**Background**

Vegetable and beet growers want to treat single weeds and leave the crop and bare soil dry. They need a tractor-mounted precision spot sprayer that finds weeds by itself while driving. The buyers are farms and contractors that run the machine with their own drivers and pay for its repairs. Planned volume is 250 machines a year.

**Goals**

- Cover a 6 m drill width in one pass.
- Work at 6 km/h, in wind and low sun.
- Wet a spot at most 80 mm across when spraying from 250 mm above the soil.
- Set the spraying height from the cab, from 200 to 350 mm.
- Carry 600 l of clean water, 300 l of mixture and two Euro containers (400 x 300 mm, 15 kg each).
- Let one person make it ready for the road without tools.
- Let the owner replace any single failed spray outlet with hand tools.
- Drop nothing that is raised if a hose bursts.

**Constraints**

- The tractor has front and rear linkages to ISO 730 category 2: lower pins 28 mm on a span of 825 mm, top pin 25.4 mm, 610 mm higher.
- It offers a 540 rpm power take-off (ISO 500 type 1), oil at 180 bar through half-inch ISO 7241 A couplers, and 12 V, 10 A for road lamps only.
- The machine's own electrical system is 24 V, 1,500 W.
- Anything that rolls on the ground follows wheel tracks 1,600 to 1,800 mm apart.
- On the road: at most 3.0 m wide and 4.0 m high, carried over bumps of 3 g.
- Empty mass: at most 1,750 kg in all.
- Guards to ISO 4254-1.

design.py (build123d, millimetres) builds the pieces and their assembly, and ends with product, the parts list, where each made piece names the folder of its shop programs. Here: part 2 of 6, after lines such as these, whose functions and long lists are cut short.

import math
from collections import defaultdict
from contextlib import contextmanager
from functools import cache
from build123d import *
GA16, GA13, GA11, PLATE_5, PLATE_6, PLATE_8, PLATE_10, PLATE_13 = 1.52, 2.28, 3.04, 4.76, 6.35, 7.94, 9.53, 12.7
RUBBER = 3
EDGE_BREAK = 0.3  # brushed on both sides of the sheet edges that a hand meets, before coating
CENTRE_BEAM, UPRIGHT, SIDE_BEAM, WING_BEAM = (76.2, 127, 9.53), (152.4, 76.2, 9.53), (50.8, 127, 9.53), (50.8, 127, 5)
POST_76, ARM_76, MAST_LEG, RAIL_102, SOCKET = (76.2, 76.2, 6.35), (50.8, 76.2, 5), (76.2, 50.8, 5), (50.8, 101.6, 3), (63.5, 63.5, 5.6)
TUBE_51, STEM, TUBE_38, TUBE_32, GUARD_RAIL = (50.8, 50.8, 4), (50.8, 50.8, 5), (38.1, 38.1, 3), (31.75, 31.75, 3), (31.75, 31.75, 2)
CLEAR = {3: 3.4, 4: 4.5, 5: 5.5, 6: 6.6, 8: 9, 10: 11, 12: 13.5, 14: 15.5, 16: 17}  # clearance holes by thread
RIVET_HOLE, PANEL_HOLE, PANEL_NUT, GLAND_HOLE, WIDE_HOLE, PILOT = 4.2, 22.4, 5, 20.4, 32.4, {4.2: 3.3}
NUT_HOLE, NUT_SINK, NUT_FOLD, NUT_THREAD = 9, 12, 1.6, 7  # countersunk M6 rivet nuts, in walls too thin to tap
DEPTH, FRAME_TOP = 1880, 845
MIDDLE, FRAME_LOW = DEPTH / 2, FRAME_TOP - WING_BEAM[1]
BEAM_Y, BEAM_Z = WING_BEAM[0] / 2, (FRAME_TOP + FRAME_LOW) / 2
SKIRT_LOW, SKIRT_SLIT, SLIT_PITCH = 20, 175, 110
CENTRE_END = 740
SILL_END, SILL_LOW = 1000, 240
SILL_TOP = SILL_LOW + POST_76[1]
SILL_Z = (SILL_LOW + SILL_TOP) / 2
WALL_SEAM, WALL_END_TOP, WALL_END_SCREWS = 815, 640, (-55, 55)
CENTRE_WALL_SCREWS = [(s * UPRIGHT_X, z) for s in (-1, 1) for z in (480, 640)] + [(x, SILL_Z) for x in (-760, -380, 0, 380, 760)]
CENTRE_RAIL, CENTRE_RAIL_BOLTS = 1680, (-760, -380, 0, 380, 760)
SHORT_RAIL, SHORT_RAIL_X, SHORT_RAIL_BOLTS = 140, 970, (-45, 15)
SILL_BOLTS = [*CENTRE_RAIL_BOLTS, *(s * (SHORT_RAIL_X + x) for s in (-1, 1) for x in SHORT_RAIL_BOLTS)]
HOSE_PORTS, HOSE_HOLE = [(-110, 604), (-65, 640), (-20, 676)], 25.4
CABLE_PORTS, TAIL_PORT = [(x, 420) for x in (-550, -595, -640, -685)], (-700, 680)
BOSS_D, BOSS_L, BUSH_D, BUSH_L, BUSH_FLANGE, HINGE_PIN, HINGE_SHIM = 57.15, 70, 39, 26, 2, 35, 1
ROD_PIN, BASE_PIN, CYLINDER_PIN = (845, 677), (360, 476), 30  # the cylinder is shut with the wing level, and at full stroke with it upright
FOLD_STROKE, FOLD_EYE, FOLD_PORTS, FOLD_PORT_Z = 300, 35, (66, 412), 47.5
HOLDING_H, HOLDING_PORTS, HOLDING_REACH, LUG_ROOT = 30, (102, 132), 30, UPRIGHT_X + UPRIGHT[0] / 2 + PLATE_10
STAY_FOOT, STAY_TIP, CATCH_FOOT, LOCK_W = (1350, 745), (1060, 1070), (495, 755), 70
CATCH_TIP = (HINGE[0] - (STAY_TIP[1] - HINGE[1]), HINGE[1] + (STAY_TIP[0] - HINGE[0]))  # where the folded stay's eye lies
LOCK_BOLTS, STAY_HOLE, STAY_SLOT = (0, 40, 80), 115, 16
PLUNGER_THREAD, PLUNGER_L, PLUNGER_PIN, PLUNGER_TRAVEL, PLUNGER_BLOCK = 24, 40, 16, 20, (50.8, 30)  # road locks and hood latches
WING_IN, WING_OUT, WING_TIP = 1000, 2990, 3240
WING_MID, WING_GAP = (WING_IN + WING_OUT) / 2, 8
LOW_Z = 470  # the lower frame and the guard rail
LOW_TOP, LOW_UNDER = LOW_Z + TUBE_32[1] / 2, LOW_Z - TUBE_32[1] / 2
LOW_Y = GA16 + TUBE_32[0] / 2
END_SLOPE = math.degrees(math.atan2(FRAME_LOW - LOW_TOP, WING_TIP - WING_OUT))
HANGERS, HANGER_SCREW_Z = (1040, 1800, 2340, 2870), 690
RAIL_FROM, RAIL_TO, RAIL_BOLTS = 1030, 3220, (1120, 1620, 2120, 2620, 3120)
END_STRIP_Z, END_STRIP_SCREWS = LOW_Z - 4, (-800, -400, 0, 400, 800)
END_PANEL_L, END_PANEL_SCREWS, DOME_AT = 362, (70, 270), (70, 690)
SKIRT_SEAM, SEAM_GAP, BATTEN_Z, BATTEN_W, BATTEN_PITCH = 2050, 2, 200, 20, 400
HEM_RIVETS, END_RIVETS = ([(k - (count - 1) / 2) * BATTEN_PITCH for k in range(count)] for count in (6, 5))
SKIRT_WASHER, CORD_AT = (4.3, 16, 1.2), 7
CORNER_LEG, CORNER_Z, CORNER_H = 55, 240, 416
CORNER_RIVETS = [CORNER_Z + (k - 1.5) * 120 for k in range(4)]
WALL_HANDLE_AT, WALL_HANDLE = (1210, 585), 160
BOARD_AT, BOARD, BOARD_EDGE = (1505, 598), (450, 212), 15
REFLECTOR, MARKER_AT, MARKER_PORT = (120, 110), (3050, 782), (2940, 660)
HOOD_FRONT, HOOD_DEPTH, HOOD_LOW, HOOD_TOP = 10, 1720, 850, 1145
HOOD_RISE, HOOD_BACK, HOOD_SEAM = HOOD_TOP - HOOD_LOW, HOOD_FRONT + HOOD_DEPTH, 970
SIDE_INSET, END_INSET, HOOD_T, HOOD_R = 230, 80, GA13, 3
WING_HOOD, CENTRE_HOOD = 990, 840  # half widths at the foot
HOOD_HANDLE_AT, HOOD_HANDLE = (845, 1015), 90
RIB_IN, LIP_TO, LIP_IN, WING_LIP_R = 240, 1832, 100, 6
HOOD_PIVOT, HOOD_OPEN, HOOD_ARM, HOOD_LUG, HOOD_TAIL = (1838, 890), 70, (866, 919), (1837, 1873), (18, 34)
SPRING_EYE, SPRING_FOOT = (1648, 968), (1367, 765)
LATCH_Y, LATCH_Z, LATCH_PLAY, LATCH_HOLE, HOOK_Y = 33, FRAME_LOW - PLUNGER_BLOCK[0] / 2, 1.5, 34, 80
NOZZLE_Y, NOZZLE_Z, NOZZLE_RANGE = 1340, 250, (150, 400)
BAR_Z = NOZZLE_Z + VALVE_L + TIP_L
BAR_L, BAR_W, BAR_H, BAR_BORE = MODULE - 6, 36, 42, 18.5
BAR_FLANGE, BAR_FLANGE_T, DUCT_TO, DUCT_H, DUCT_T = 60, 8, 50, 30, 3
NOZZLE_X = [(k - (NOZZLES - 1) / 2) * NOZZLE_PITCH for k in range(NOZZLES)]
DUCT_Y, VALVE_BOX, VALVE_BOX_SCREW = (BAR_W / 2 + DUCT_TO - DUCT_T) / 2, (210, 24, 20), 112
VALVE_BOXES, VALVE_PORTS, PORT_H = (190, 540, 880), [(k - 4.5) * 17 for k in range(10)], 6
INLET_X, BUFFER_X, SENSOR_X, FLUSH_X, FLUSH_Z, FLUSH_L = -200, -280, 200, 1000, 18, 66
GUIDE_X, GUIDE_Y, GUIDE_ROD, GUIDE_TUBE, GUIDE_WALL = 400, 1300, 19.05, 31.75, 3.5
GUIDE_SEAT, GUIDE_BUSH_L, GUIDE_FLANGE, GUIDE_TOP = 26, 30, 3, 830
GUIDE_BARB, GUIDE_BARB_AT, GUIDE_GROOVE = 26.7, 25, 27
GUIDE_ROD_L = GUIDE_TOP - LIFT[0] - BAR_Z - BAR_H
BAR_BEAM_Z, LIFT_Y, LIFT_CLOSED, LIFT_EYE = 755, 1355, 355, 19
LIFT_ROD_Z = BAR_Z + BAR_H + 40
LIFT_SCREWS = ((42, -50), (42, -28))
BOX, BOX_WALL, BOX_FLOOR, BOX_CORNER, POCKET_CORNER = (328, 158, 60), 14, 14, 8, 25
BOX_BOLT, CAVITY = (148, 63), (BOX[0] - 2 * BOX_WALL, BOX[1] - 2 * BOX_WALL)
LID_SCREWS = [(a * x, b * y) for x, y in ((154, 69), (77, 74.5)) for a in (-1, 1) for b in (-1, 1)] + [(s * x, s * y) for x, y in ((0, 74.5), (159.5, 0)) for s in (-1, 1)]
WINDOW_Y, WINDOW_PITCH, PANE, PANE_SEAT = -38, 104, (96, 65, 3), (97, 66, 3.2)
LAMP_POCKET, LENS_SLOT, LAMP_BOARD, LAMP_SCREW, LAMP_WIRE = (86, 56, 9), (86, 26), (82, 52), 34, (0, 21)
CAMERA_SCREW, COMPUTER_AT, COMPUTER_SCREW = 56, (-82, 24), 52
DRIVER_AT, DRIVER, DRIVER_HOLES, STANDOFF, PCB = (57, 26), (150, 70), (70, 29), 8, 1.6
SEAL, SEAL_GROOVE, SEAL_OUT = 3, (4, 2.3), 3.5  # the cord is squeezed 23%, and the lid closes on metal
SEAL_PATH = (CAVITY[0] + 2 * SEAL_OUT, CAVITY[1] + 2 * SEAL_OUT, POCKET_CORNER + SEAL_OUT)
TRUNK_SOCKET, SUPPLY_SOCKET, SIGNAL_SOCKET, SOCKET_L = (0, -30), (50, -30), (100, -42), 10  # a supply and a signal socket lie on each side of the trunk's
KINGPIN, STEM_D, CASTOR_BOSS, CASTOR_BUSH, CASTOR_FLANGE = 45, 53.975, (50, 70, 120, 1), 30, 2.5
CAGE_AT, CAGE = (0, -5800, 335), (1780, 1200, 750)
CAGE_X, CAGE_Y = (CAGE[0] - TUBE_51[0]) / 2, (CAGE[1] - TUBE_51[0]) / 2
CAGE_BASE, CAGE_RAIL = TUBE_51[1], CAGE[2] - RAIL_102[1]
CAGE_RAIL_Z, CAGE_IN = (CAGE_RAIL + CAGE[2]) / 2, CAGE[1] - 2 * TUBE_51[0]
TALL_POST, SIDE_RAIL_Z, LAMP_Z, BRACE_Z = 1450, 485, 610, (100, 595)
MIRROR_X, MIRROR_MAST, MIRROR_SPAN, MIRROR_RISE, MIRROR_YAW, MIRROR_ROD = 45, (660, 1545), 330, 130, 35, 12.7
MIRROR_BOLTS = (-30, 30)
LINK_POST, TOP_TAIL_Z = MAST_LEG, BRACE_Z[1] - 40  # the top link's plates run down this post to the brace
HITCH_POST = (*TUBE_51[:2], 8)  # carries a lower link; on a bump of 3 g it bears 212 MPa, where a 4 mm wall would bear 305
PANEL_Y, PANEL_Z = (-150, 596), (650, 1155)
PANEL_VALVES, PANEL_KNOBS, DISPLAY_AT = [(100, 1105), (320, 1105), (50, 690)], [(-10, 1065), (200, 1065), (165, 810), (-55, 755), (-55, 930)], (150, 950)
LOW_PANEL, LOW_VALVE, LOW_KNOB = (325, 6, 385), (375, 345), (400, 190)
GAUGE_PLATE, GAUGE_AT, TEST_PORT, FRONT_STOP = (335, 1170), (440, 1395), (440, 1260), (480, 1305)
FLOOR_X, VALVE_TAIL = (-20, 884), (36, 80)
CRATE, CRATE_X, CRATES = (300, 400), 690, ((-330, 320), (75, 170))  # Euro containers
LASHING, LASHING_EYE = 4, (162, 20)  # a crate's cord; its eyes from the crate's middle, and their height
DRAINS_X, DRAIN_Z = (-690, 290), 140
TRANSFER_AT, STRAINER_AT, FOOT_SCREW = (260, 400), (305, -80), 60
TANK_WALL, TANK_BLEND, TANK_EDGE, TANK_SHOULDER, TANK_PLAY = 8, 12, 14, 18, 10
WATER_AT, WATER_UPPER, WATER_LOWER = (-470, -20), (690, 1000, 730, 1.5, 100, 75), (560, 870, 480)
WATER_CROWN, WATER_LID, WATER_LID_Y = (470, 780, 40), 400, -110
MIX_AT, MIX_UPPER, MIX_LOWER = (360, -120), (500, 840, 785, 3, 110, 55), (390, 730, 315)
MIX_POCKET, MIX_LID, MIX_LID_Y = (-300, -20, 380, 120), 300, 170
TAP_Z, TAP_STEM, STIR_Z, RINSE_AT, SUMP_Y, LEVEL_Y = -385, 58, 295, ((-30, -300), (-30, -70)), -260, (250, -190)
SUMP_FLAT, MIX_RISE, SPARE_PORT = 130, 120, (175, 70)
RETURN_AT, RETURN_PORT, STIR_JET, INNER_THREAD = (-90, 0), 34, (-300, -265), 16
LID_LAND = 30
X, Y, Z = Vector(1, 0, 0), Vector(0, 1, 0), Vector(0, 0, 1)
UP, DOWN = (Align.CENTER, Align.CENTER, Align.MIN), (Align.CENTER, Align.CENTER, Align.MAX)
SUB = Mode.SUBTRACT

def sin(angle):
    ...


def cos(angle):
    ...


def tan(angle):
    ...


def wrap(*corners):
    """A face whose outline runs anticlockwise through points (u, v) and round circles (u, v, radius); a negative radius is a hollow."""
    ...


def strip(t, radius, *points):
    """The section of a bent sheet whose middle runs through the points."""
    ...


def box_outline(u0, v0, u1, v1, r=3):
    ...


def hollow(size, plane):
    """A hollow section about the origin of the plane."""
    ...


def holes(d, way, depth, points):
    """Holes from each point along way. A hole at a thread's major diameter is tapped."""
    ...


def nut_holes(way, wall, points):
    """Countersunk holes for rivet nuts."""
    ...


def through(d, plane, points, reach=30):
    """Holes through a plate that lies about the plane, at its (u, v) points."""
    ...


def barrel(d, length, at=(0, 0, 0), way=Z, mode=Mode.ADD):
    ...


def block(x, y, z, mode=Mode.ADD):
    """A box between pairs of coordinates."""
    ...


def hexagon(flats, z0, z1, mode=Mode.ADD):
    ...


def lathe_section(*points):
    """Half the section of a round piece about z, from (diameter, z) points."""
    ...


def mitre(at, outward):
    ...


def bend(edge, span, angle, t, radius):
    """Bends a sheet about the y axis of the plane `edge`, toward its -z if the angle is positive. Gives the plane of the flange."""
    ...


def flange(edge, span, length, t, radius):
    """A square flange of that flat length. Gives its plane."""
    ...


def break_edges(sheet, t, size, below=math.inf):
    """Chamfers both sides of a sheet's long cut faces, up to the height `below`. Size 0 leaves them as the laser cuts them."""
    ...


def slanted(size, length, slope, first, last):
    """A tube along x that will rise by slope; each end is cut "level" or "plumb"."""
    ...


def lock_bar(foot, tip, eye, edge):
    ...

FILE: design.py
def make_lock_stay(edge=EDGE_BREAK):
    """Its eye is a slot along the wing's swing: the plunger enters though the cylinder is 5 mm too long or short."""
    eye = PLUNGER_PIN + 4
    with BuildPart() as stay:
        add(lock_bar(STAY_FOOT, STAY_TIP, eye, edge))
        with BuildSketch(Plane.XZ):
            with Locations((math.dist(STAY_FOOT, STAY_TIP), 0)):
                SlotCenterToCenter(STAY_SLOT, eye)
        extrude(amount=PLATE_10, both=True, mode=SUB)
        through(PLUNGER_PIN, Plane.XZ, [(STAY_HOLE, 0)])
    return stay.part


def make_lock_catch(edge=EDGE_BREAK):
    return lock_bar(CATCH_FOOT, CATCH_TIP, PLUNGER_THREAD + 1, edge)


def make_hanger():
    with BuildPart() as post:
        extrude(hollow(TUBE_32, Plane.XY), FRAME_LOW - LOW_TOP)
        nut_holes(Y, TUBE_32[2], [(0, -TUBE_32[1] / 2, HANGER_SCREW_Z - LOW_TOP)])
    return post.part


def make_low_tube():
    start = WING_IN + WING_GAP
    with BuildPart() as tube:
        extrude(hollow(TUBE_32, Plane.YZ), WING_TIP - start)
        mitre((WING_TIP - start - TUBE_32[0] / 2, 0, 0), (1, 1, 0))
        nut_holes(Y, TUBE_32[2], [(x - start, -TUBE_32[0] / 2, 0) for x in RAIL_BOLTS])
    return tube.part


def make_low_end_tube():
    with BuildPart() as tube:
        extrude(hollow(TUBE_32, Plane.XZ), MIDDLE, both=True)
        for s in (-1, 1):
            mitre((0, s * (MIDDLE - LOW_Y), 0), (-1, s, 0))
        nut_holes(-X, TUBE_32[2], [(TUBE_32[0] / 2, y, END_STRIP_Z - LOW_Z) for y in END_STRIP_SCREWS])
    return tube.part


STRUT_L = (FRAME_LOW - LOW_TOP) / sin(END_SLOPE)


def make_end_strut():
    top = STRUT_L / 2 - TUBE_32[1] / 2 / tan(END_SLOPE)  # the upper end of the face that carries the panel
    with BuildPart() as strut:
        add(slanted(TUBE_32, STRUT_L, END_SLOPE, "level", "level"))
        nut_holes(-Z, TUBE_32[2], [(top - s, 0, TUBE_32[1] / 2) for s in END_PANEL_SCREWS])
    return strut.part


def make_end_panel(edge=EDGE_BREAK):
    """x runs down the slope from the end beam."""
    with BuildPart() as panel:
        extrude(box_outline(2, -MIDDLE - 5, END_PANEL_L, MIDDLE + 5, 4), HOOD_T / 2, both=True)
        break_edges(panel, HOOD_T, edge)
        through(CLEAR[6], Plane.XY, [(s, y * (MIDDLE - LOW_Y)) for s in END_PANEL_SCREWS for y in (-1, 0, 1)])
        through(PANEL_HOLE, Plane.XY, [DOME_AT])
    return panel.part


def board_screws():
    return [(a * (BOARD[0] / 2 - BOARD_EDGE), b * (BOARD[1] / 2 - BOARD_EDGE)) for a in (-1, 1) for b in (-1, 1)]


def wall_handle_screws():
    return [(WALL_HANDLE_AT[0], WALL_HANDLE_AT[1] + s * WALL_HANDLE / 2) for s in (-1, 1)]


def rib_places(centre, half):
    return [centre + s * (half - RIB_IN) for s in (-1, 1)]


def wing_wall(edge):
    start, top = WING_IN + WING_GAP, FRAME_LOW - 1
    with BuildPart() as wall:
        extrude(Plane.XZ * wrap((start, LOW_UNDER), (WING_TIP, LOW_UNDER), (WING_TIP, LOW_TOP - 1), (WING_OUT, top), (start, top)), GA16 / 2, both=True)
        break_edges(wall, GA16, edge)
        through(CLEAR[6], Plane.XZ, [(x, HANGER_SCREW_Z) for x in HANGERS] + [(x, LOW_Z) for x in RAIL_BOLTS])
    return wall.part


def make_wing_rear_wall(edge=EDGE_BREAK):
    with BuildPart() as wall:
        add(wing_wall(edge))
        through(GLAND_HOLE, Plane.XZ, [MARKER_PORT])
    return wall.part


def make_wing_front_wall(edge=EDGE_BREAK):
    with BuildPart() as wall:
        add(wing_wall(edge))
        through(CLEAR[6], Plane.XZ, [(BOARD_AT[0] + u, BOARD_AT[1] + v) for u, v in board_screws()] + wall_handle_screws())
        through(LATCH_HOLE, Plane.XZ, [(x, LATCH_Z) for x in rib_places(WING_MID, WING_HOOD)])
    return wall.part


def make_warning_board(edge=EDGE_BREAK):
    with BuildPart() as board:
        with BuildSketch(Plane.XZ):
            RectangleRounded(*BOARD, 6)
        extrude(amount=GA16 / 2, both=True)
        break_edges(board, GA16, edge)
        through(CLEAR[6], Plane.XZ, board_screws())
    return board.part


def centre_wall(edge):
    with BuildPart() as wall:
        extrude(Plane.XZ * box_outline(-WALL_SEAM, SILL_LOW, WALL_SEAM, FRAME_LOW - 1), GA16 / 2, both=True)
        break_edges(wall, GA16, edge)
        through(CLEAR[6], Plane.XZ, CENTRE_WALL_SCREWS)
    return wall.part


def make_wall_end(edge=EDGE_BREAK):
    """It continues a centre wall under the wing's lever; its edges are folded inward."""
    half = (SILL_END - WALL_SEAM) / 2 - SEAM_GAP - GA16 / 2
    with BuildPart() as wall:
        extrude(Plane.XY.offset(SILL_LOW) * strip(GA16, 2, (-half, 20), (-half, 0), (half, 0), (half, 20)), WALL_END_TOP - SILL_LOW, dir=Z)
        break_edges(wall, GA16, edge)
        through(CLEAR[6], Plane.XZ, [(x, SILL_Z) for x in WALL_END_SCREWS])
    return wall.part


def make_centre_rear_wall(edge=EDGE_BREAK):
    with BuildPart() as wall:
        add(centre_wall(edge))
        through(GLAND_HOLE, Plane.XZ, [TAIL_PORT])
    return wall.part


def make_centre_front_wall(edge=EDGE_BREAK):
    with BuildPart() as wall:
        add(centre_wall(edge))
        through(48, Plane.XZ, [(s * BASE_PIN[0], BASE_PIN[1]) for s in (-1, 1)])
        through(HOSE_HOLE, Plane.XZ, HOSE_PORTS)
        through(GLAND_HOLE, Plane.XZ, CABLE_PORTS)
        through(LATCH_HOLE, Plane.XZ, [(x, LATCH_Z) for x in rib_places(0, CENTRE_HOOD)])
    return wall.part


def make_gap_cover(edge=EDGE_BREAK):
    side = CENTRE_END - BEAM_Y
    with BuildPart() as cover:
        extrude(Plane.XZ * strip(GA16, 2, (-20, GA16 / 2), (WING_IN - 12 - side, GA16 / 2), (WING_IN - 12 - side, -22)), MIDDLE - 110, both=True)
        break_edges(cover, GA16, edge)
        through(CLEAR[6], Plane.XY, [(0, y) for y in END_STRIP_SCREWS])
    return cover.part


def skirt(start, end, top):
    """A rubber curtain about the xz plane, slit from below so that it parts over the crop."""
    count = round((end - start) / SLIT_PITCH)
    with BuildPart() as sheet:
        with BuildSketch(Plane.XZ):
            with Locations(((start + end) / 2, (SKIRT_LOW + top) / 2)):
                Rectangle(end - start, top - SKIRT_LOW)
            with Locations([(start + k * (end - start) / count, SKIRT_LOW) for k in range(1, count)]):
                SlotOverall(2 * (SKIRT_SLIT - SKIRT_LOW), 4, rotation=90, mode=SUB)
        extrude(amount=RUBBER / 2, both=True)
    return sheet.part


SKIRT_MID = (WING_IN + WING_GAP + WING_TIP) / 2


def wing_skirt(start, end):
    """One of the two sheets along a wing's front or rear."""
    within = lambda points: [p for p in points if start < p[0] < end]
    with BuildPart() as sheet:
        add(skirt(start, end, LOW_TOP))
        through(CLEAR[6], Plane.XZ, within([(x, LOW_Z) for x in RAIL_BOLTS]))
        through(RIVET_HOLE, Plane.XZ, within([(SKIRT_MID + s, BATTEN_Z) for s in HEM_RIVETS] + [(WING_TIP - CORNER_LEG / 2, z) for z in CORNER_RIVETS]))
    return sheet.part


def make_inner_skirt():
    return wing_skirt(WING_IN + WING_GAP, SKIRT_SEAM - SEAM_GAP)


def make_wing_skirt():
    return wing_skirt(SKIRT_SEAM, WING_TIP)


def make_end_skirt():
    with BuildPart() as sheet:
        add(skirt(-MIDDLE, MIDDLE, END_STRIP_Z + 10))
        through(CLEAR[6], Plane.XZ, [(y, END_STRIP_Z) for y in END_STRIP_SCREWS])
        through(RIVET_HOLE, Plane.XZ, [(s, BATTEN_Z) for s in END_RIVETS] + [(s * (MIDDLE - CORNER_LEG / 2), z) for s in (-1, 1) for z in CORNER_RIVETS])
    return sheet.part


def make_centre_skirt():
    with BuildPart() as sheet:
        add(skirt(-SILL_END, SILL_END, SILL_TOP - 8))
        through(CLEAR[6], Plane.XZ, [(x, SILL_Z) for x in SILL_BOLTS])
    return sheet.part


def flat_strip(length, hole, places, edge):
    with BuildPart() as bar:
        extrude(Plane.XZ * box_outline(-length / 2, -BATTEN_W / 2, length / 2, BATTEN_W / 2), GA11 / 2, both=True)
        break_edges(bar, GA11, edge)
        through(hole, Plane.XZ, [(s, 0) for s in places])
    return bar.part


def make_end_strip(edge=EDGE_BREAK):
    return flat_strip(DEPTH, CLEAR[6], END_STRIP_SCREWS, edge)


def make_hem_batten(edge=EDGE_BREAK):
    return flat_strip(2 * (WING_TIP - CORNER_LEG - 10 - SKIRT_MID), RIVET_HOLE, HEM_RIVETS, edge)


def make_end_batten(edge=EDGE_BREAK):
    return flat_strip(DEPTH - 2 * (CORNER_LEG + 10), RIVET_HOLE, END_RIVETS, edge)


def make_skirt_corner():
    """A rubber band round the outer corner of two skirts, which is the origin; it folds in with them for the road."""
    rise = [z - CORNER_Z for z in CORNER_RIVETS]
    with BuildPart() as band:
        extrude(strip(RUBBER, RUBBER, (-CORNER_LEG, -RUBBER / 2), (RUBBER / 2, -RUBBER / 2), (RUBBER / 2, CORNER_LEG)), CORNER_H / 2, both=True)
        through(RIVET_HOLE, Plane.XZ, [(-RUBBER - CORNER_LEG / 2, z) for z in rise], 5)
        through(RIVET_HOLE, Plane.YZ, [(RUBBER + CORNER_LEG / 2, z) for z in rise], 5)
    return band.part


def guard_rail(length, bolts):
    with BuildPart() as rail:
        extrude(hollow(GUARD_RAIL, Plane.YZ), length / 2, both=True)
        through(CLEAR[6], Plane.XZ, [(x, 0) for x in bolts])
        holes(12, Y, 4, [(x, -GUARD_RAIL[0] / 2, 0) for x in bolts])  # the screws' heads pass the outer wall
    return rail.part


def make_wing_rail():
    return guard_rail(RAIL_TO - RAIL_FROM, [x - (RAIL_FROM + RAIL_TO) / 2 for x in RAIL_BOLTS])


def make_centre_rail():
    return guard_rail(CENTRE_RAIL, CENTRE_RAIL_BOLTS)


def make_short_rail():
    return guard_rail(SHORT_RAIL, SHORT_RAIL_BOLTS)


def make_marker_bracket():
    """The origin is on the rear face of the wing, at the lamp."""
    with BuildPart() as bracket:
        extrude(strip(PLATE_5, 6, (-130, PLATE_5 / 2), (65, PLATE_5 / 2), (65, -65)), 58, both=True)
        through(PANEL_HOLE, Plane.XZ, [(0, 0)])
    return bracket.part


# =============================================================== Hoods
def hood_half(half, edge, lip=0, lip_r=HOOD_R):
    """The half of a hood that lies at -y from its seam; the top's outside is z = 0. The hips are welded and dressed flush, and so is the seam"""
    t, r, deep = HOOD_T, HOOD_R, (HOOD_BACK - HOOD_SEAM if lip else HOOD_SEAM - HOOD_FRONT) - END_INSET
    side, end = (math.degrees(math.atan2(HOOD_RISE, inset)) for inset in (SIDE_INSET, END_INSET))
    wide = half - SIDE_INSET
    flat_x, flat_y = wide - (r + t) * tan(side / 2), deep - (r + t) * tan(end / 2)

    def hip(u, angle, other, reach):
        """How far a flange reaches sideways, u down its slope."""
        return reach - t * tan(other / 2) + (u + r * tan(angle / 2)) * sin(angle) / tan(other) - 0.2

    with BuildPart() as hood:
        block((-flat_x, flat_x), (-flat_y, 0), (-t, 0))
        long = HOOD_RISE / sin(side) - (r + t) * tan(side / 2)
        for s in (-1, 1):
            plane = bend(Plane((s * flat_x, 0, -t), X * s, Z), sorted((0, s * (1 - flat_y))), side, t, r)
            corners = [(0, 1 - flat_y), (10, -hip(10, side, end, deep)), (long, -hip(long, side, end, deep)), (long, 0), (0, 0)]
            extrude(plane * wrap(*[(u, s * v) for u, v in corners[::s]]), t, dir=plane.z_dir)
        plane = bend(Plane((0, -flat_y, -t), -Y, Z), (1 - flat_x, flat_x - 1), end, t, r)
        long = HOOD_RISE / sin(end) - (r + t) * tan(end / 2) - bool(lip) * (t / sin(end) + lip_r * tan(end / 2))
        corners = [(0, flat_x - 1), (10, hip(10, end, side, wide)), (long, hip(long, end, side, wide))]
        extrude(plane * wrap(*[(u, -v) for u, v in corners], *reversed(corners)), t, dir=plane.z_dir)
        if lip:
            with BuildSketch(plane):  # the ribs' hinge arms pass here
                with Locations([(long + (lip_r - r) * tan(end / 2) - 40, x) for x in rib_places(0, half)]):
                    Rectangle(60, PLATE_6 + 0.6)
            extrude(amount=t, mode=SUB)
            plane = bend(plane.shift_origin(plane.from_local_coords((long, 0))), (-lip, lip), -end, t, lip_r)
            extrude(plane * box_outline(0, -lip, LIP_TO - HOOD_SEAM + plane.origin.Y, lip, 0), t, dir=plane.z_dir)
        break_edges(hood, t, edge, below=-HOOD_RISE / 3)  # rim and hips
    return hood.part


def make_wing_hood_front(edge=EDGE_BREAK):
    return hood_half(WING_HOOD, edge)


def make_wing_hood_rear(edge=EDGE_BREAK):
    return hood_half(WING_HOOD, edge, WING_HOOD - LIP_IN, WING_LIP_R)


def hood_handle_place(side):
    """On the centre hood's sloping side; x runs up the slope."""
    y, z = HOOD_HANDLE_AT
    up = Vector(-side * SIDE_INSET, 0, HOOD_RISE)
    return Plane(Vector(side * CENTRE_HOOD, y, HOOD_LOW) + up * ((z - HOOD_LOW) / HOOD_RISE), up, up.cross(Y * -side))


def make_centre_hood_front(edge=EDGE_BREAK):
    with BuildPart() as hood:
        add(hood_half(CENTRE_HOOD, edge))
        for side in (-1, 1):
            place = hood_handle_place(side)
            through(CLEAR[6], Plane(place.origin - (0, HOOD_SEAM, HOOD_TOP), place.x_dir, place.z_dir), [(s * HOOD_HANDLE / 2, 0) for s in (-1, 1)], 5)
    return hood.part


def make_centre_hood_rear(edge=EDGE_BREAK):
    return hood_half(CENTRE_HOOD, edge, CENTRE_END)


def make_hood_rib():
    """It stiffens the hood, and carries its foot, latch hook, gas spring eye and hinge arm."""
    lean, ceiling, hook = END_INSET / HOOD_RISE, HOOD_TOP - HOOD_T, LATCH_Z - PLUNGER_PIN / 2 - LATCH_PLAY
    front = lambda z: (HOOD_FRONT + HOOD_T * math.hypot(1, lean) + (z - HOOD_LOW) * lean, z)
    rear = lambda z: (HOOD_FRONT + HOOD_BACK - front(z)[0], z)
    drop, arm = HOOD_PIVOT[1] - FRAME_TOP, HOOD_ARM
    tail = [(HOOD_PIVOT[0] + y * cos(HOOD_OPEN) + drop * sin(HOOD_OPEN), HOOD_PIVOT[1] + y * sin(HOOD_OPEN) - drop * cos(HOOD_OPEN)) for y in HOOD_TAIL]  # lands on the beam when the hood is open
    with BuildPart() as rib:
        extrude(Plane.YZ * wrap(front(FRAME_TOP), (44, FRAME_TOP), (60, 875), (160, 865, -10), (160, hook + 10, -10), (HOOK_Y, hook), (HOOK_Y + 6, hook - 26), (195, hook - 16, 10),
                                (265, 1035, -60), (1565, 1035, -60), (1643, arm[0] + 20, 20), (HOOD_PIVOT[0] + 8, arm[0]), *tail, (HOOD_PIVOT[0] + 20, arm[1]), rear(arm[1]),
                                rear(ceiling - 8), (rear(ceiling)[0] - 8, ceiling), (front(ceiling)[0] + 8, ceiling), front(ceiling - 8)), PLATE_6 / 2, both=True)
        through(14, Plane.YZ, [HOOD_PIVOT])
        through(6, Plane.YZ, [SPRING_EYE])
        extrude(Plane.YZ * wrap((72, 915, 10), (160, 915, 10), (160, 1090, 10), (120, 1090, 10)), PLATE_6, both=True, mode=SUB)
    return rib.part


def make_hood_web():
    """It ties a rib's hinge arm to the hood's lip, which bears the hood's weight when the wing stands up."""
    with BuildPart() as web:
        extrude(Plane.YZ * box_outline(LIP_TO - 87, HOOD_LOW + HOOD_T, LIP_TO - 7, HOOD_ARM[0], 0), PLATE_6 / 2, both=True)
    return web.part


# =============================================================== Spray bar
def bar_outline():
    w, under = BAR_W / 2, BAR_H - BAR_FLANGE_T
    return [(-w, 0), (DUCT_TO, 0), (DUCT_TO, DUCT_H), (DUCT_TO - DUCT_T, DUCT_H), (DUCT_TO - DUCT_T, DUCT_T), (w, DUCT_T), (w, BAR_H), (-BAR_FLANGE, BAR_H), (-BAR_FLANGE, under), (-w, under)]


BAR_PORTS = (INLET_X, BUFFER_X, SENSOR_X)
VALVE_BOX_SCREWS = [a * x + b * VALVE_BOX_SCREW for a in (-1, 1) for x in VALVE_BOXES for b in (-1, 1)]


def make_spray_bar():
    """An extrusion with a conduit, a flange for the guides and a duct for the valves' distribution boxes."""
    with BuildPart() as bar:
        with BuildSketch(Plane.YZ):
            Polygon(*bar_outline(), align=None)
            with Locations((0, BAR_H / 2)):
                Circle(BAR_BORE / 2, mode=SUB)
        extrude(amount=BAR_L / 2, both=True)
        holes(10, Z, BAR_H / 2, [(x, 0, 0) for x in NOZZLE_X])  # M10 x 1
        holes(12, -Z, BAR_H / 2, [(x, 0, BAR_H) for x in BAR_PORTS])  # M12 x 1.5
        holes(12, Y, BAR_W / 2, [(s * FLUSH_X, -BAR_W / 2, FLUSH_Z) for s in (-1, 1)])  # M12 x 1.5, low enough to drain the conduit
        holes(CLEAR[10], -Z, BAR_FLANGE_T, [(s * GUIDE_X, GUIDE_Y - NOZZLE_Y, BAR_H) for s in (-1, 1)])
        holes(PILOT[4.2], Z, DUCT_T, [(x, DUCT_Y, 0) for x in VALVE_BOX_SCREWS])
        holes(6, -Z, BAR_FLANGE_T, [(x, y, BAR_H) for x, y in LIFT_SCREWS])
        for s in (-1, 1):
            holes(20, -X * s, 11, [(s * BAR_L / 2, 0, BAR_H / 2)])  # M20 x 1.5
    return bar.part


def make_guide_rod():
    with BuildPart() as rod:
        Cylinder(GUIDE_ROD / 2, GUIDE_ROD_L, align=UP)
        chamfer(rod.edges().filter_by(GeomType.CIRCLE), 1)
        holes(10, Z, 22, [(0, 0, 0)])
        holes(10, -Z, 22, [(0, 0, GUIDE_ROD_L)])
    return rod.part


def guide_bush_section():
    bore, seat = GUIDE_ROD + 0.15, GUIDE_SEAT + 0.05
    return [(bore + 1, -GUIDE_FLANGE), (34, -GUIDE_FLANGE), (34, 0), (seat, 0), (seat, GUIDE_BARB_AT), (GUIDE_BARB, GUIDE_BARB_AT), (GUIDE_BARB, GUIDE_BARB_AT + 1), (seat - 1, GUIDE_BUSH_L),
            (bore, GUIDE_BUSH_L), (bore, 0.5 - GUIDE_FLANGE)]


def make_guide_bush():
    with BuildPart() as bush:
        revolve(lathe_section(*guide_bush_section()), Axis.Z)
    return bush.part


LIFT_FACE = 10  # the lift's lugs lie this far beside the actuator's axis


def make_lift_bracket():
    """The origin is on the bar's top, over its nozzle line."""
    web, pin = LIFT_FACE + PLATE_6 / 2, (LIFT_Y - NOZZLE_Y, LIFT_ROD_Z - BAR_Z - BAR_H)
    with BuildPart() as bracket:
        extrude(Plane.XZ.offset(BAR_FLANGE) * strip(PLATE_6, 12, (web, pin[1] + 14), (web, PLATE_6 / 2), (58, PLATE_6 / 2)), BAR_FLANGE + pin[0] + 14, dir=Y)
        through(8, Plane.YZ, [pin])
        through(CLEAR[6], Plane.XY, LIFT_SCREWS, 10)
    return bracket.part


# =============================================================== Vision box
def driver_holes():
    return [(a * DRIVER_HOLES[0], b * DRIVER_HOLES[1]) for a in (-1, 1) for b in (-1, 1)]


def box_floor_screws():
    """Blind M3 holes in the floor."""
    return [(DRIVER_AT[0] + x, DRIVER_AT[1] + y) for x, y in driver_holes()] + [(COMPUTER_AT[0] + s * COMPUTER_SCREW, COMPUTER_AT[1]) for s in (-1, 1)] + [(0, WINDOW_Y + s * 20) for s in (-1, 1)]


def lamp_screws():
    return [(a * WINDOW_PITCH + b * LAMP_SCREW, WINDOW_Y) for a in (-1, 1) for b in (-1, 1)]


def lamp_wires():
    return [(a * WINDOW_PITCH + LAMP_WIRE[0], WINDOW_Y + LAMP_WIRE[1]) for a in (-1, 1)]


def make_vision_housing():
    with BuildPart() as housing:
        with BuildSketch():
            RectangleRounded(*BOX[:2], BOX_CORNER)
        extrude(amount=BOX[2])
        with BuildSketch(Plane.XY.offset(BOX_FLOOR)):
            RectangleRounded(*CAVITY, POCKET_CORNER)
        extrude(amount=BOX[2], mode=SUB)
        with BuildSketch(Plane.XY.offset(BOX[2])):
            for s, mode in ((1, Mode.ADD), (-1, SUB)):
                RectangleRounded(SEAL_PATH[0] + s * SEAL_GROOVE[0], SEAL_PATH[1] + s * SEAL_GROOVE[0], SEAL_PATH[2] + s * SEAL_GROOVE[0] / 2, mode=mode)
        extrude(amount=-SEAL_GROOVE[1], mode=SUB)
        for size, depth, radius, places in ((PANE_SEAT, PANE_SEAT[2], 8, (-1, 0, 1)), (LAMP_POCKET, LAMP_POCKET[2], 8, (-1, 1)), (LENS_SLOT, BOX_FLOOR, 8, (0,))):
            with BuildSketch():
                with Locations([(k * WINDOW_PITCH, WINDOW_Y) for k in places]):
                    RectangleRounded(*size[:2], radius)
            extrude(amount=depth, mode=SUB)
        holes(4, -Z, 10, [(x, y, BOX[2]) for x, y in LID_SCREWS])
        holes(6, Z, 16, [(s * BOX_BOLT[0], BOX_BOLT[1], 0) for s in (-1, 1)])
        holes(3, -Z, 6, [(x, y, BOX_FLOOR) for x, y in box_floor_screws()])
        holes(3, Z, BOX_FLOOR, [(x, y, 0) for x, y in lamp_screws()])
        holes(7, Z, BOX_FLOOR, [(x, y, 0) for x, y in lamp_wires()])
    return housing.part


def make_vision_lid():
    with BuildPart() as lid:
        with BuildSketch():
            RectangleRounded(*BOX[:2], BOX_CORNER)
        extrude(amount=PLATE_5)
        through(CLEAR[4], Plane.XY, LID_SCREWS)
        through(GLAND_HOLE, Plane.XY, [(s * x, y) for x, y in (SUPPLY_SOCKET, SIGNAL_SOCKET) for s in (-1, 1)])
        through(WIDE_HOLE, Plane.XY, [TRUNK_SOCKET])
    return lid.part


def make_driver_board():
    with BuildPart() as board:
        with BuildSketch():
            RectangleRounded(*DRIVER, 4)
        extrude(amount=PCB)
        through(3.2, Plane.XY, driver_holes())
    return board.part

def make_lamp_board():
    with BuildPart() as board:
        with BuildSketch():
            RectangleRounded(*LAMP_BOARD, 7)
        extrude(amount=PCB)
        through(3.2, Plane.XY, [(s * LAMP_SCREW, 0) for s in (-1, 1)])
    return board.part


# =============================================================== Tank cage
def base_tube(length):
    with BuildPart() as tube:
        extrude(hollow(TUBE_51, Plane.YZ), length / 2, both=True)
        for s in (-1, 1):
            mitre((s * (length - TUBE_51[0]) / 2, 0, 0), (s, 1, 0))
        holes(6.6, Z, 5, [(0, 0, -TUBE_51[1] / 2)])  # vent
    return tube.part


def make_base_cross_tube():
    return base_tube(CAGE[0])


def make_base_side_tube():
    return base_tube(CAGE[1])


def spar(size, length):
    """A tube along y between two others."""
    with BuildPart() as tube:
        extrude(hollow(size, Plane.XZ), length / 2, both=True)
        holes(6.6, Z, 5, [(0, 0, -size[1] / 2)])  # vent
    return tube.part


def make_floor_bearer():
    return spar(TUBE_51, CAGE_IN)


def make_tank_bearer():
    return spar(RAIL_102, CAGE_IN)


def make_water_tank_stop():
    return spar(TUBE_51, WATER_LOWER[0] + 2 * TANK_PLAY)


def make_mix_tank_stop():
    return spar(TUBE_51, MIX_LOWER[0] + 2 * TANK_PLAY)


def make_side_rail():
    return spar(TUBE_38, CAGE_IN)


def vented_post(size):
    with BuildPart() as post:
        extrude(hollow(size, Plane.XY), CAGE_RAIL - CAGE_BASE)
        holes(6.6, -Y, size[2] + 1, [(0, size[1] / 2, 300)])  # vent
    return post.part


def make_cage_post():
    return vented_post(TUBE_51)


def make_link_post():
    """Its side walls stand behind the top link's plates, and its weld to the rear rail is dressed flush under them."""
    return vented_post(LINK_POST)


def make_hitch_post():
    return vented_post(HITCH_POST)


def make_lamp_post():
    with BuildPart() as post:
        extrude(hollow(TUBE_51, Plane.XY), CAGE_RAIL - CAGE_BASE)
        for d, side in ((CLEAR[10], -1), (18, 1)):  # the screw's head passes the rear wall
            holes(d, -Y * side, 5, [(0, side * TUBE_51[1] / 2, LAMP_Z - CAGE_BASE)])
    return post.part


PANEL_SCREWS = (PANEL_Z[0] + 40, PANEL_Z[1] - 50)
POST_SCREWS = (LOW_PANEL[2] - 290, LOW_PANEL[2] - 30, *PANEL_SCREWS, GAUGE_PLATE[1] + 30, TALL_POST - 35)
PANEL_POST_Y, PANEL_POST_FOOT = PANEL_Y[0] + TUBE_38[0] / 2, SIDE_RAIL_Z + TUBE_38[1] / 2


def make_tall_post():
    with BuildPart() as post:
        extrude(hollow(TUBE_51, Plane.XY), TALL_POST - CAGE_BASE)
        nut_holes(-X, TUBE_51[2], [(TUBE_51[0] / 2, 0, z - CAGE_BASE) for z in POST_SCREWS])
    return post.part


def make_panel_post():
    with BuildPart() as post:
        extrude(hollow(TUBE_38, Plane.XY), PANEL_Z[1] - 8 - PANEL_POST_FOOT)
        nut_holes(-X, TUBE_38[2], [(TUBE_38[0] / 2, 0, z - PANEL_POST_FOOT) for z in PANEL_SCREWS])
    return post.part


def make_front_rail():
    with BuildPart() as rail:
        extrude(hollow(RAIL_102, Plane.YZ), CAGE[0] / 2, both=True)
        through(CLEAR[8], Plane.XZ, [(0, z) for z in MIRROR_BOLTS])
    return rail.part


def make_rear_rail():
    with BuildPart() as rail:
        extrude(hollow(RAIL_102, Plane.YZ), CAGE_X, both=True)
    return rail.part


BRACE_SLOPE = math.degrees(math.atan2(BRACE_Z[1] - BRACE_Z[0], CAGE_IN))


def make_cage_brace():
    with BuildPart() as brace:
        add(slanted(ARM_76, CAGE_IN / cos(BRACE_SLOPE), BRACE_SLOPE, "plumb", "plumb"))
        holes(6.6, Z, 6, [(-500, 0, -ARM_76[1] / 2)])  # vent
    return brace.part


def cage_floor_screws():
    return [(x + s * FOOT_SCREW, y) for x, y in (TRANSFER_AT, STRAINER_AT) for s in (-1, 1)]


def make_cage_floor(edge=EDGE_BREAK):
    with BuildPart() as floor:
        extrude(box_outline(FLOOR_X[0], 4 - CAGE_IN / 2, FLOOR_X[1], CAGE_IN / 2 - 4, 8), GA11)
        extrude(box_outline(FLOOR_X[0] - 10, -CAGE[1], 32, -430, 5), GA11, mode=SUB)  # clears the brace
        break_edges(floor, GA11, edge)
        through(CLEAR[6], Plane.XY, cage_floor_screws())
    return floor.part


def make_crate_tray(edge=EDGE_BREAK):
    """Its rim keeps the two crates from sliding off, and its open corners drain it; the floor's upper face is z = 0."""
    t, r, height, width, length = GA16, 2, 20, CRATE[0] + 4, CRATES[1][0] - CRATES[0][0] + CRATE[1] + 4
    with BuildPart() as tray:
        block((r - width / 2, width / 2 - r), (r - length / 2, length / 2 - r), (-t, 0))
        for way, reach, span in ((X, width, length), (-X, width, length), (Y, length, width), (-Y, length, width)):
            plane = bend(Plane(way * (reach / 2 - r), way, -Z), (r + 1 - span / 2, span / 2 - r - 1), 90, t, r)
            rim, root = span / 2 - 0.2, span / 2 - r - 1
            extrude(plane * wrap((0, -root), (4, -rim), (height - r, -rim), (height - r, rim), (4, rim), (0, root)), t, dir=plane.z_dir)
        break_edges(tray, t, edge)
    return tray.part


def make_lashing_eye():
    """It stands on the cage floor, which is z = 0; an end of a crate's cord hooks into its slot."""
    top = LASHING_EYE[1]
    with BuildPart() as eye:
        extrude(Plane.YZ * wrap((-24, 0), (24, 0), (18, top - 6, 6), (-18, top - 6, 6)), GA11 / 2, both=True)
        extrude(Plane.YZ * box_outline(-16, 5, 16, top - 8, 2), GA11, both=True, mode=SUB)
    return eye.part


def make_valve_tab():
    """The origin is on the base tube's top, under the valve."""
    top = DRAIN_Z - CAGE_BASE
    with BuildPart() as tab:
        extrude(Plane.YZ * strip(GA11, 4, (-30, 0), (-30, top - GA11 / 2), (22, top - GA11 / 2)), 25, both=True)
        through(PANEL_HOLE, Plane.XY.offset(top), [(0, 0)])
    return tab.part


def make_mirror_mast():
    with BuildPart() as mast:
        extrude(hollow(TUBE_38, Plane.XY), MIRROR_MAST[1] - MIRROR_MAST[0])
    return mast.part


def make_mirror_foot():
    """The origin is behind the middle of the front rail."""
    with BuildPart() as foot:
        extrude(Plane.XZ * box_outline(-18, -46, MIRROR_X + 28, 46, 5), PLATE_5 / 2, both=True)
        through(CLEAR[8], Plane.XZ, [(0, z) for z in MIRROR_BOLTS])
    return foot.part


def make_mirror_cap():
    with BuildPart() as cap:
        with BuildSketch():
            RectangleRounded(TUBE_38[0] + 10, TUBE_38[1] + 10, 5)
        extrude(amount=PLATE_5)
    return cap.part


MIRROR_BEND = 32


def make_mirror_arm():
    half = MIRROR_SPAN / 2
    with BuildPart() as arm:
        with BuildLine(Plane.XZ) as path:
            FilletPolyline((-half, MIRROR_RISE), (-half, 0), (half, 0), (half, MIRROR_RISE), radius=MIRROR_BEND)
        with BuildSketch(Plane((-half, 0, MIRROR_RISE))):
            Circle(MIRROR_ROD / 2)
        sweep(path=path.wire())
    return arm.part


def make_control_panel(edge=EDGE_BREAK):
    """x = 0 is the side of the cage."""
    t, r = GA13, 3
    with BuildPart() as panel:
        block((0, t), PANEL_Y, (PANEL_Z[0], PANEL_Z[1] - r - t))
        flange(Plane((0, 0, PANEL_Z[1] - r - t), Z, X), (8 - CAGE_IN / 2, -PANEL_Y[0]), 60, t, r)
        break_edges(panel, t, edge)
        through(PANEL_HOLE, Plane.YZ, [*PANEL_VALVES, *PANEL_KNOBS, DISPLAY_AT], 4)
        through(CLEAR[6], Plane.YZ, [(y, z) for y in (PANEL_POST_Y, CAGE_Y) for z in PANEL_SCREWS], 4)
    return panel.part


def make_filling_panel(edge=EDGE_BREAK):
    with BuildPart() as panel:
        extrude(Plane.YZ * box_outline(LOW_PANEL[0], LOW_PANEL[1], PANEL_Y[1], LOW_PANEL[2], 8), GA13)
        break_edges(panel, GA13, edge)
        through(PANEL_HOLE, Plane.YZ, [LOW_VALVE, LOW_KNOB])
        through(CLEAR[6], Plane.YZ, [(CAGE_Y, z) for z in POST_SCREWS[:2]])
    return panel.part


def make_gauge_plate(edge=EDGE_BREAK):
    y, z = GAUGE_PLATE
    with BuildPart() as plate:
        extrude(Plane.YZ * wrap((y + 85, z + 8, 8), (PANEL_Y[1] - 8, z + 8, 8), (PANEL_Y[1] - 8, TALL_POST - 8, 8), (y + 15, TALL_POST - 15, 15), (y + 15, z + 110, 15)), GA13)
        break_edges(plate, GA13, edge)
        through(PANEL_HOLE, Plane.YZ, [GAUGE_AT, TEST_PORT, FRONT_STOP])
        through(CLEAR[6], Plane.YZ, [(CAGE_Y, z) for z in POST_SCREWS[4:]])
    return plate.part


# =============================================================== Tanks; the origin is the middle of the shoulder
def rim(part, z, width, length):
    """The level edges at z that lie within a rectangle."""
    return [e for e in part.edges().filter_by_position(Axis.Z, z - 0.01, z + 0.01) if abs(e.center().X) < width / 2 + 1 and abs(e.center().Y) < length / 2 + 1]


def creases(part):
    """The edges at which faces meet at an angle."""
    normals = defaultdict(list)
    for face in part.faces():
        for edge in face.edges():
            normals[edge].append(face.normal_at(edge @ 0.5))
    return [edge for edge, pair in normals.items() if pair[0].get_angle(pair[-1]) > 8]


def tank_skin(upper, lower, rise, wall):
    """A tank's outside, or with a wall its inside. The floor rises toward the rear, so that it drains to the sump."""
    width, length, height, lean, corner, edge = upper
    half = lower[1] / 2
    with BuildPart() as belly:
        with BuildSketch(Plane.YZ):
            Polygon((-half, 200), (-half, -lower[2]), (SUMP_Y + SUMP_FLAT, -lower[2]), (half, rise - lower[2]), (half, 200), align=None)
            offset(amount=-wall, kind=Kind.INTERSECTION)
        extrude(amount=lower[0] / 2 - wall, both=True)
        fillet(belly.edges() - belly.edges().group_by(Axis.Z)[-1], 70 - wall)
    with BuildPart() as tank:
        with BuildSketch(Plane.XY.offset(wall)):
            inset = wall * (tan(lean) + 1 / cos(lean))
            RectangleRounded(width - 2 * inset, length - 2 * inset, corner - inset)
        extrude(amount=height - 2 * wall, taper=lean)
        fillet(tank.edges().group_by(Axis.Z)[-1], edge - wall)
        fillet(tank.edges().group_by(Axis.Z)[0], TANK_SHOULDER - wall)
        add(belly.part)
        fillet(rim(tank.part, wall, *lower[:2]), TANK_BLEND + wall)
    return tank.part


def grooves(upper, places, wall):
    """Round grooves that run out at the top, each at (side, place along it, height where it starts)."""
    width, length, height, lean = upper[:4]
    for out, place, z in places:
        way = Z * cos(lean) - out * sin(lean)
        start = out * ((width if out.X else length) / 2 - z * tan(lean) + 28) + Z.cross(out) * place + Z * z
        side = Plane(start, Z.cross(out), way)
        with BuildPart() as groove:
            with BuildSketch(Plane.XZ):
                SlotCenterPoint((0, height / 2), (0, 0), 2 * (46 + wall))
                split(bisect_by=Plane.YZ)
            revolve(axis=Axis.Z)
        yield side * Rot(0, 0, 90 if (side.y_dir.dot(out) > 0) else -90) * groove.part


def scoop(x, y, z, radius, wall):
    """A rounded box that is taken out of a tank."""
    with BuildPart() as box:
        block(*[(a - wall, b + wall) for a, b in (x, y, z)])
        fillet(box.edges(), radius + wall)
    return box.part


@cache
def water_tank_skin(wall):
    top, front = WATER_UPPER[2], -WATER_LOWER[1] / 2
    with BuildPart() as tank:
        add(tank_skin(WATER_UPPER, WATER_LOWER, 310, wall))
        with BuildSketch(Plane.XY.offset(top - wall)):
            RectangleRounded(WATER_CROWN[0] - 2 * wall, WATER_CROWN[1] - 2 * wall, 80 - wall)
        extrude(amount=WATER_CROWN[2])
        fillet(tank.edges().group_by(Axis.Z)[-1], 26 - wall)
        fillet(rim(tank.part, top - wall, *WATER_CROWN[:2]), TANK_BLEND + wall)
        add(list(grooves(WATER_UPPER, [(-Y, 0, 200)] + [(s, y, 120) for s in (-X, X) for y in (-250, 0, 250)], wall)), mode=SUB)
        add(scoop((-60, 60), (front - 100, front + 22), (-600, -235), 28, wall), mode=SUB)  # the tap's niche
        fillet(creases(tank.part), TANK_EDGE - wall)
    return tank.part


@cache
def mix_tank_skin(wall):
    y0, y1, z, depth = MIX_POCKET
    with BuildPart() as tank:
        add(tank_skin(MIX_UPPER, MIX_LOWER, MIX_RISE, wall))
        add(list(grooves(MIX_UPPER, [(X, 110, 90), (X, 240, 90), (-X, -150, 90), (-X, 150, 90)], wall)), mode=SUB)
        add(scoop((MIX_UPPER[0] / 2 - depth, 400), (y0, y1), (z, 900), 30, wall), mode=SUB)
        fillet(creases(tank.part), TANK_EDGE - wall)
    return tank.part


def lid_screws(size, y):
    r = (size - LID_LAND) / 2
    return [(r * cos(a), y + r * sin(a)) for a in range(0, 360, 45)]


def wall_port(out, place, z):
    """A point of the mixture tank's leaning wall, and the way out there."""
    width, length, _, lean = MIX_UPPER[:4]
    return out * ((width if out.X else length) / 2 - z * tan(lean)) + Z.cross(out) * place + Z * z, out * cos(lean) + Z * sin(lean)


def return_port():
    """A point of the mixture tank's sloping floor, and the way out there."""
    start = SUMP_Y + SUMP_FLAT
    slope = MIX_RISE / (MIX_LOWER[1] / 2 - start)
    return Vector(*RETURN_AT, (RETURN_AT[1] - start) * slope - MIX_LOWER[2]), Vector(0, slope, -1).normalized()


WATER_TOP, MIX_TOP = WATER_UPPER[2] + WATER_CROWN[2], MIX_UPPER[2]
TAP_AT = (0, 22 - WATER_LOWER[1] / 2, TAP_Z)
TANK_PORT = 21  # takes the pilot of a spin-welded fitting


def make_water_tank():
    with BuildPart() as tank:
        add(water_tank_skin(0))
        add(water_tank_skin(TANK_WALL), mode=SUB)
        holes(WATER_LID - 2 * LID_LAND, -Z, 10, [(0, WATER_LID_Y, WATER_TOP)])
        holes(PILOT[4.2], -Z, 10, [(x, y, WATER_TOP) for x, y in lid_screws(WATER_LID, WATER_LID_Y)])
        holes(TANK_PORT, -Z, 10, [(0, LEVEL_Y[0], WATER_TOP)])
        holes(TANK_PORT, Y, 10, [TAP_AT])
        holes(TANK_PORT, Z, 10, [(0, SUMP_Y, -WATER_LOWER[2])])
    return tank.part


def make_mix_tank():
    with BuildPart() as tank:
        add(mix_tank_skin(0))
        add(mix_tank_skin(TANK_WALL), mode=SUB)
        holes(MIX_LID - 2 * LID_LAND, -Z, 10, [(0, MIX_LID_Y, MIX_TOP)])
        holes(PILOT[4.2], -Z, 10, [(x, y, MIX_TOP) for x, y in lid_screws(MIX_LID, MIX_LID_Y)])
        holes(TANK_PORT, -Z, 10, [(x, y, MIX_TOP) for x, y in (*RINSE_AT, (-90, LEVEL_Y[1]))])
        holes(TANK_PORT, Z, 10, [(0, SUMP_Y + 40, -MIX_LOWER[2])])
        for d, (at, out) in ((TANK_PORT, wall_port(-Y, 0, STIR_Z)), (TANK_PORT, wall_port(X, *SPARE_PORT)), (RETURN_PORT, return_port())):
            holes(d, -out, 10, [at])
    return tank.part


# =============================================================== Standard parts
HEX = {6: (10, 4, 5.2), 8: (13, 5.3, 6.8), 10: (16, 6.4, 8.4), 12: (18, 7.5, 10.8), 14: (21, 8.8, 12.8), 16: (24, 10, 14.8), 20: (30, 12.5, 18), 24: (36, 15, 21.5)}  # flats, head, nut
WASHER = {6: (6.4, 12, 1.6), 8: (8.4, 16, 1.6), 10: (10.5, 20, 2), 12: (13, 24, 2.5), 14: (15, 28, 2.5), 20: (21, 37, 3), 24: (25, 44, 4)}
CAP_HEAD = {3: (5.5, 2.5), 4: (7, 3), 5: (8.5, 4), 6: (10, 5), 8: (13, 6), 10: (16, 8)}  # diameter, key


def turned(*points):
    with BuildPart() as piece:
        revolve(lathe_section(*points), Axis.Z)
    return piece.part


@cache
def hex_bolt(d, length):
    with BuildPart() as bolt:
        Cylinder(d / 2, length, align=DOWN)
        hexagon(HEX[d][0], 0, HEX[d][1])
    return bolt.part


@cache
def cap_screw(d, length):
    with BuildPart() as screw:
        Cylinder(d / 2, length, align=DOWN)
        Cylinder(CAP_HEAD[d][0] / 2, d, align=UP)
        hexagon(CAP_HEAD[d][1], 0.45 * d, d, SUB)
    return screw.part


@cache
def button_screw(length):
    with BuildPart() as screw:
        add(turned((0, -length), (6, -length), (6, 0), (10.5, 0), (10.5, 0.6), (8.6, 2.2), (4.8, 3.3), (0, 3.3)))
        hexagon(4, 1.2, 3.3, SUB)
    return screw.part


@cache
def tapping_screw(d, length):
    with BuildPart() as screw:
        add(turned((0, -length), (1, -length), (d, 0.8 * d - length), (d, 0), (1.9 * d, 0), (1.9 * d, 0.48 * d), (1.25 * d, 0.83 * d), (0, 0.83 * d)))
        block((-0.5 * d, 0.5 * d), (-0.5, 0.5), (0.4 * d, d), SUB)
        block((-0.5, 0.5), (-0.5 * d, 0.5 * d), (0.4 * d, d), SUB)
    return screw.part


@cache
def pan_screw(length):
    with BuildPart() as screw:
        add(turned((0, -length), (3, -length), (3, 0), (5.6, 0), (5.6, 1.1), (3.2, 2.4), (0, 2.4)))
        block((-1.4, 1.4), (-0.35, 0.35), (1, 3), SUB)
        block((-0.35, 0.35), (-1.4, 1.4), (1, 3), SUB)
    return screw.part


@cache
def lock_nut(d):
    flats, _, high = HEX[d]
    with BuildPart() as nut:
        hexagon(flats, 0, high)
        add(turned((0, high), (0.94 * flats, high), (0.8 * flats, high + 0.3 * d), (0, high + 0.3 * d)))
        Cylinder(d / 2, 2 * d, align=UP, mode=SUB)
    return nut.part


@cache
def plain_nut(d):
    return nut_ring(d, HEX[d][0], HEX[d][2])


@cache
def thin_nut(d):
    return nut_ring(d, HEX[d][0], d / 2)


def rivet_nut(wall):
    """As set, with its neck folded behind the wall."""
    fold, end = -wall - NUT_FOLD, -wall - NUT_FOLD - NUT_THREAD
    return turned((6, end), (NUT_HOLE, end), (NUT_HOLE, fold), (NUT_SINK, fold), (NUT_SINK, -wall), (NUT_HOLE, -wall), (NUT_HOLE, (NUT_HOLE - NUT_SINK) / 2), (NUT_SINK, 0), (7.2, 0), (7.2, fold), (6, fold))


def make_rivet_nut():
    return rivet_nut(TUBE_32[2])


def make_long_rivet_nut():
    return rivet_nut(TUBE_51[2])


def ring(bore, d, high):
    return turned((bore, 0), (d, 0), (d, high), (bore, high))


@cache
def washer(d):
    return ring(*WASHER[d])


@cache
def rivet(grip):
    return turned((0, -grip - 2.4), (4.4, -grip - 1.7), (7, -grip), (4, -grip), (4, 0), (7, 0), (4.4, 1.7), (0, 2.4))


def make_set_screw():
    with BuildPart() as screw:
        Cylinder(4, 8, align=DOWN)
        hexagon(4, -3, 0, SUB)
    return screw.part


def shoulder_screw(d, length, thread, run, head):
    """ISO 7379; z = 0 is the shoulder's end, which seats on the tapped piece."""
    with BuildPart() as screw:
        add(turned((0, -run), (thread, -run), (thread, 0), (d - 0.03, 0), (d - 0.03, length), (head, length), (head, length + 0.7 * d), (0, length + 0.7 * d)))
        hexagon(d / 2, length + 0.25 * d, length + d, SUB)
    return screw.part


def make_lift_screw():
    return shoulder_screw(10, 20, 8, 13, 16)


def make_hood_pivot_screw():
    return shoulder_screw(12, 20, 10, 16, 18)


def make_stop_washer():
    return ring(10.5, 30, 2.5)


def make_stem_washer():
    return ring(21, 60, 4)


def make_skirt_washer():
    return ring(*SKIRT_WASHER)


def make_lacing_button():
    """A rivet holds it, and a shock cord hooks round its neck."""
    bore, _, floor = SKIRT_WASHER
    return turned((bore, 0), (24, 0), (24, 3), (13, 3), (13, 11), (22, 11), (22, 14), (9, 14), (9, floor), (bore, floor))


def make_hinge_shim():
    return ring(HINGE_PIN + 0.1, 45, HINGE_SHIM)


def flanged_bush(bore, d, length, collar, thick):
    """The flange's seat is z = 0, and the bush runs toward -z."""
    return turned((bore + 0.08, thick - length), (d - 0.6, thick - length), (d, thick - length + 1), (d, 0), (collar, 0), (collar, thick), (bore + 0.08, thick))


def make_hinge_bush():
    return flanged_bush(HINGE_PIN, BUSH_D, BUSH_L, 50, BUSH_FLANGE)


def make_castor_bush():
    return flanged_bush(KINGPIN, CASTOR_BOSS[0], CASTOR_BUSH, 60, CASTOR_FLANGE)


def make_floating_bush():
    return turned((HINGE_PIN + 0.08, -BUSH_L), (BUSH_D - 0.6, -BUSH_L), (BUSH_D, 1 - BUSH_L), (BUSH_D, 0), (HINGE_PIN + 0.08, 0))


def make_lid_seal():
    with BuildPart() as seal:
        with BuildSketch(Plane.YZ):
            with Locations((-SEAL_PATH[1] / 2, 0)):
                Circle(SEAL / 2)
        sweep(path=box_outline(-SEAL_PATH[0] / 2, -SEAL_PATH[1] / 2, SEAL_PATH[0] / 2, SEAL_PATH[1] / 2, SEAL_PATH[2]).outer_wire())
    return seal.part


def make_grease_nipple():
    with BuildPart() as nipple:
        add(turned((0, -5), (6, -5), (6, 0), (4.5, 3), (4.5, 7), (6.5, 9), (5, 11), (0, 11)))
        hexagon(7, 0, 3)
    return nipple.part


def tube_plug(size):
    """A ribbed insert; it goes into the tube toward -z."""
    w, h, wall = size
    with BuildPart() as plug:
        with BuildSketch():
            RectangleRounded(w, h, 1.5 * wall)
        extrude(amount=3)
        with BuildSketch():
            RectangleRounded(w - 2 * wall, h - 2 * wall, 0.5 * wall)
            Rectangle(w - 2 * wall - 5, h - 2 * wall - 5, mode=SUB)
        extrude(amount=-12)
    return plug.part


def make_beam_plug():
    return tube_plug(WING_BEAM)


def make_sill_plug():
    return tube_plug(POST_76)


def make_draw_plug():
    return tube_plug(ARM_76)


def make_stem_plug():
    return tube_plug(STEM)


def make_low_plug():
    return tube_plug(TUBE_32)


def make_rail_plug():
    return tube_plug(GUARD_RAIL)


def make_top_rail_plug():
    return tube_plug(RAIL_102)


def make_post_plug():
    return tube_plug(TUBE_51)


def nut_ring(d, flats, high):
    with BuildPart() as nut:
        hexagon(flats, 0, high)
        Cylinder(d / 2, high, align=UP, mode=SUB)
    return nut.part


def make_panel_nut():
    return nut_ring(22, 27, PANEL_NUT)


def make_cable_gland_nut():
    return nut_ring(20, 24, 5)


def make_hose_gland_nut():
    return nut_ring(25, 30, 5)


def make_wide_nut():
    return nut_ring(32, 36, PANEL_NUT)


def gland(thread, bore):
    with BuildPart() as body:
        add(turned((bore, -10), (thread, -10), (thread, 0), (thread + 3, 5), (thread + 3, 18), (bore + 5, 24), (bore, 24)))
        hexagon(thread + 4, 0, 5)
        Cylinder(bore / 2, 30, mode=SUB)
    return body.part


def make_cable_gland():
    return gland(20, 12)


def make_hose_gland():
    return gland(25, 18.5)


# =============================================================== Bought units
def make_holding_valve():
    """In the cylinder's frame: a block on the base port and a steel pipe to the rod's port. The hoses go on the front bosses, and the rear ones are plugged."""
    low, top, middle = FOLD_PORT_Z, FOLD_PORT_Z + HOLDING_H, FOLD_PORT_Z + HOLDING_H / 2
    with BuildPart() as valve:
        block((FOLD_PORTS[0] - 20, HOLDING_PORTS[1] + 18), (-18, 18), (low, top))
        for x in HOLDING_PORTS:
            barrel(16, 2 * HOLDING_REACH, (x, -HOLDING_REACH, middle), Y)
            barrel(22, 16, (x, 0, top))
        barrel(12, FOLD_PORTS[1] - HOLDING_PORTS[1], (HOLDING_PORTS[1], 0, middle), X)
        barrel(28, HOLDING_H, (FOLD_PORTS[1], 0, low))
        through(17, Plane.XY.offset(middle), [(x, 0) for x in FOLD_PORTS])
    return valve.part


def make_banjo_bolt():
    with BuildPart() as bolt:
        Cylinder(HYDRAULIC_CYLINDER_PORT / 2, HOLDING_H + 10, align=DOWN)
        hexagon(22, 0, 8)
    return bolt.part


def make_wing_switch():
    """Inductive, M12; its face is z = 0."""
    with BuildPart() as switch:
        Cylinder(6, 50, align=UP)
        hexagon(17, PLATE_10 + 1, PLATE_10 + 5)
    return switch.part


def make_lift_actuator():
    """The rear pin is the x axis; the rod leaves toward -z, and the motor lies at +y."""
    with BuildPart() as housing:
        with BuildSketch(Plane.XY.offset(-14)):
            with Locations((0, 19)):
                SlotCenterToCenter(38, 44, rotation=90)
        extrude(amount=-30)
        extrude(Plane.YZ * wrap((-10, -14), (10, -14), (0, 0, 10)), LIFT_EYE / 2, both=True)
        through(10.2, Plane.YZ, [(0, 0)])
        barrel(33, LIFT_CLOSED - 62, (0, 0, -44), -Z)
        barrel(38, 75, (0, 38, -44), -Z)
        barrel(10, 10, (0, 38, -14), Z)
        barrel(20.3, LIFT_CLOSED, (0, 0, -42), -Z, SUB)
    return housing.part


def make_lift_rod():
    """Its pin is the x axis."""
    with BuildPart() as rod:
        barrel(LIFT_EYE, LIFT_CLOSED - 34, (0, 0, -10))
        through(10.2, Plane.YZ, [(0, 0)])
    return rod.part
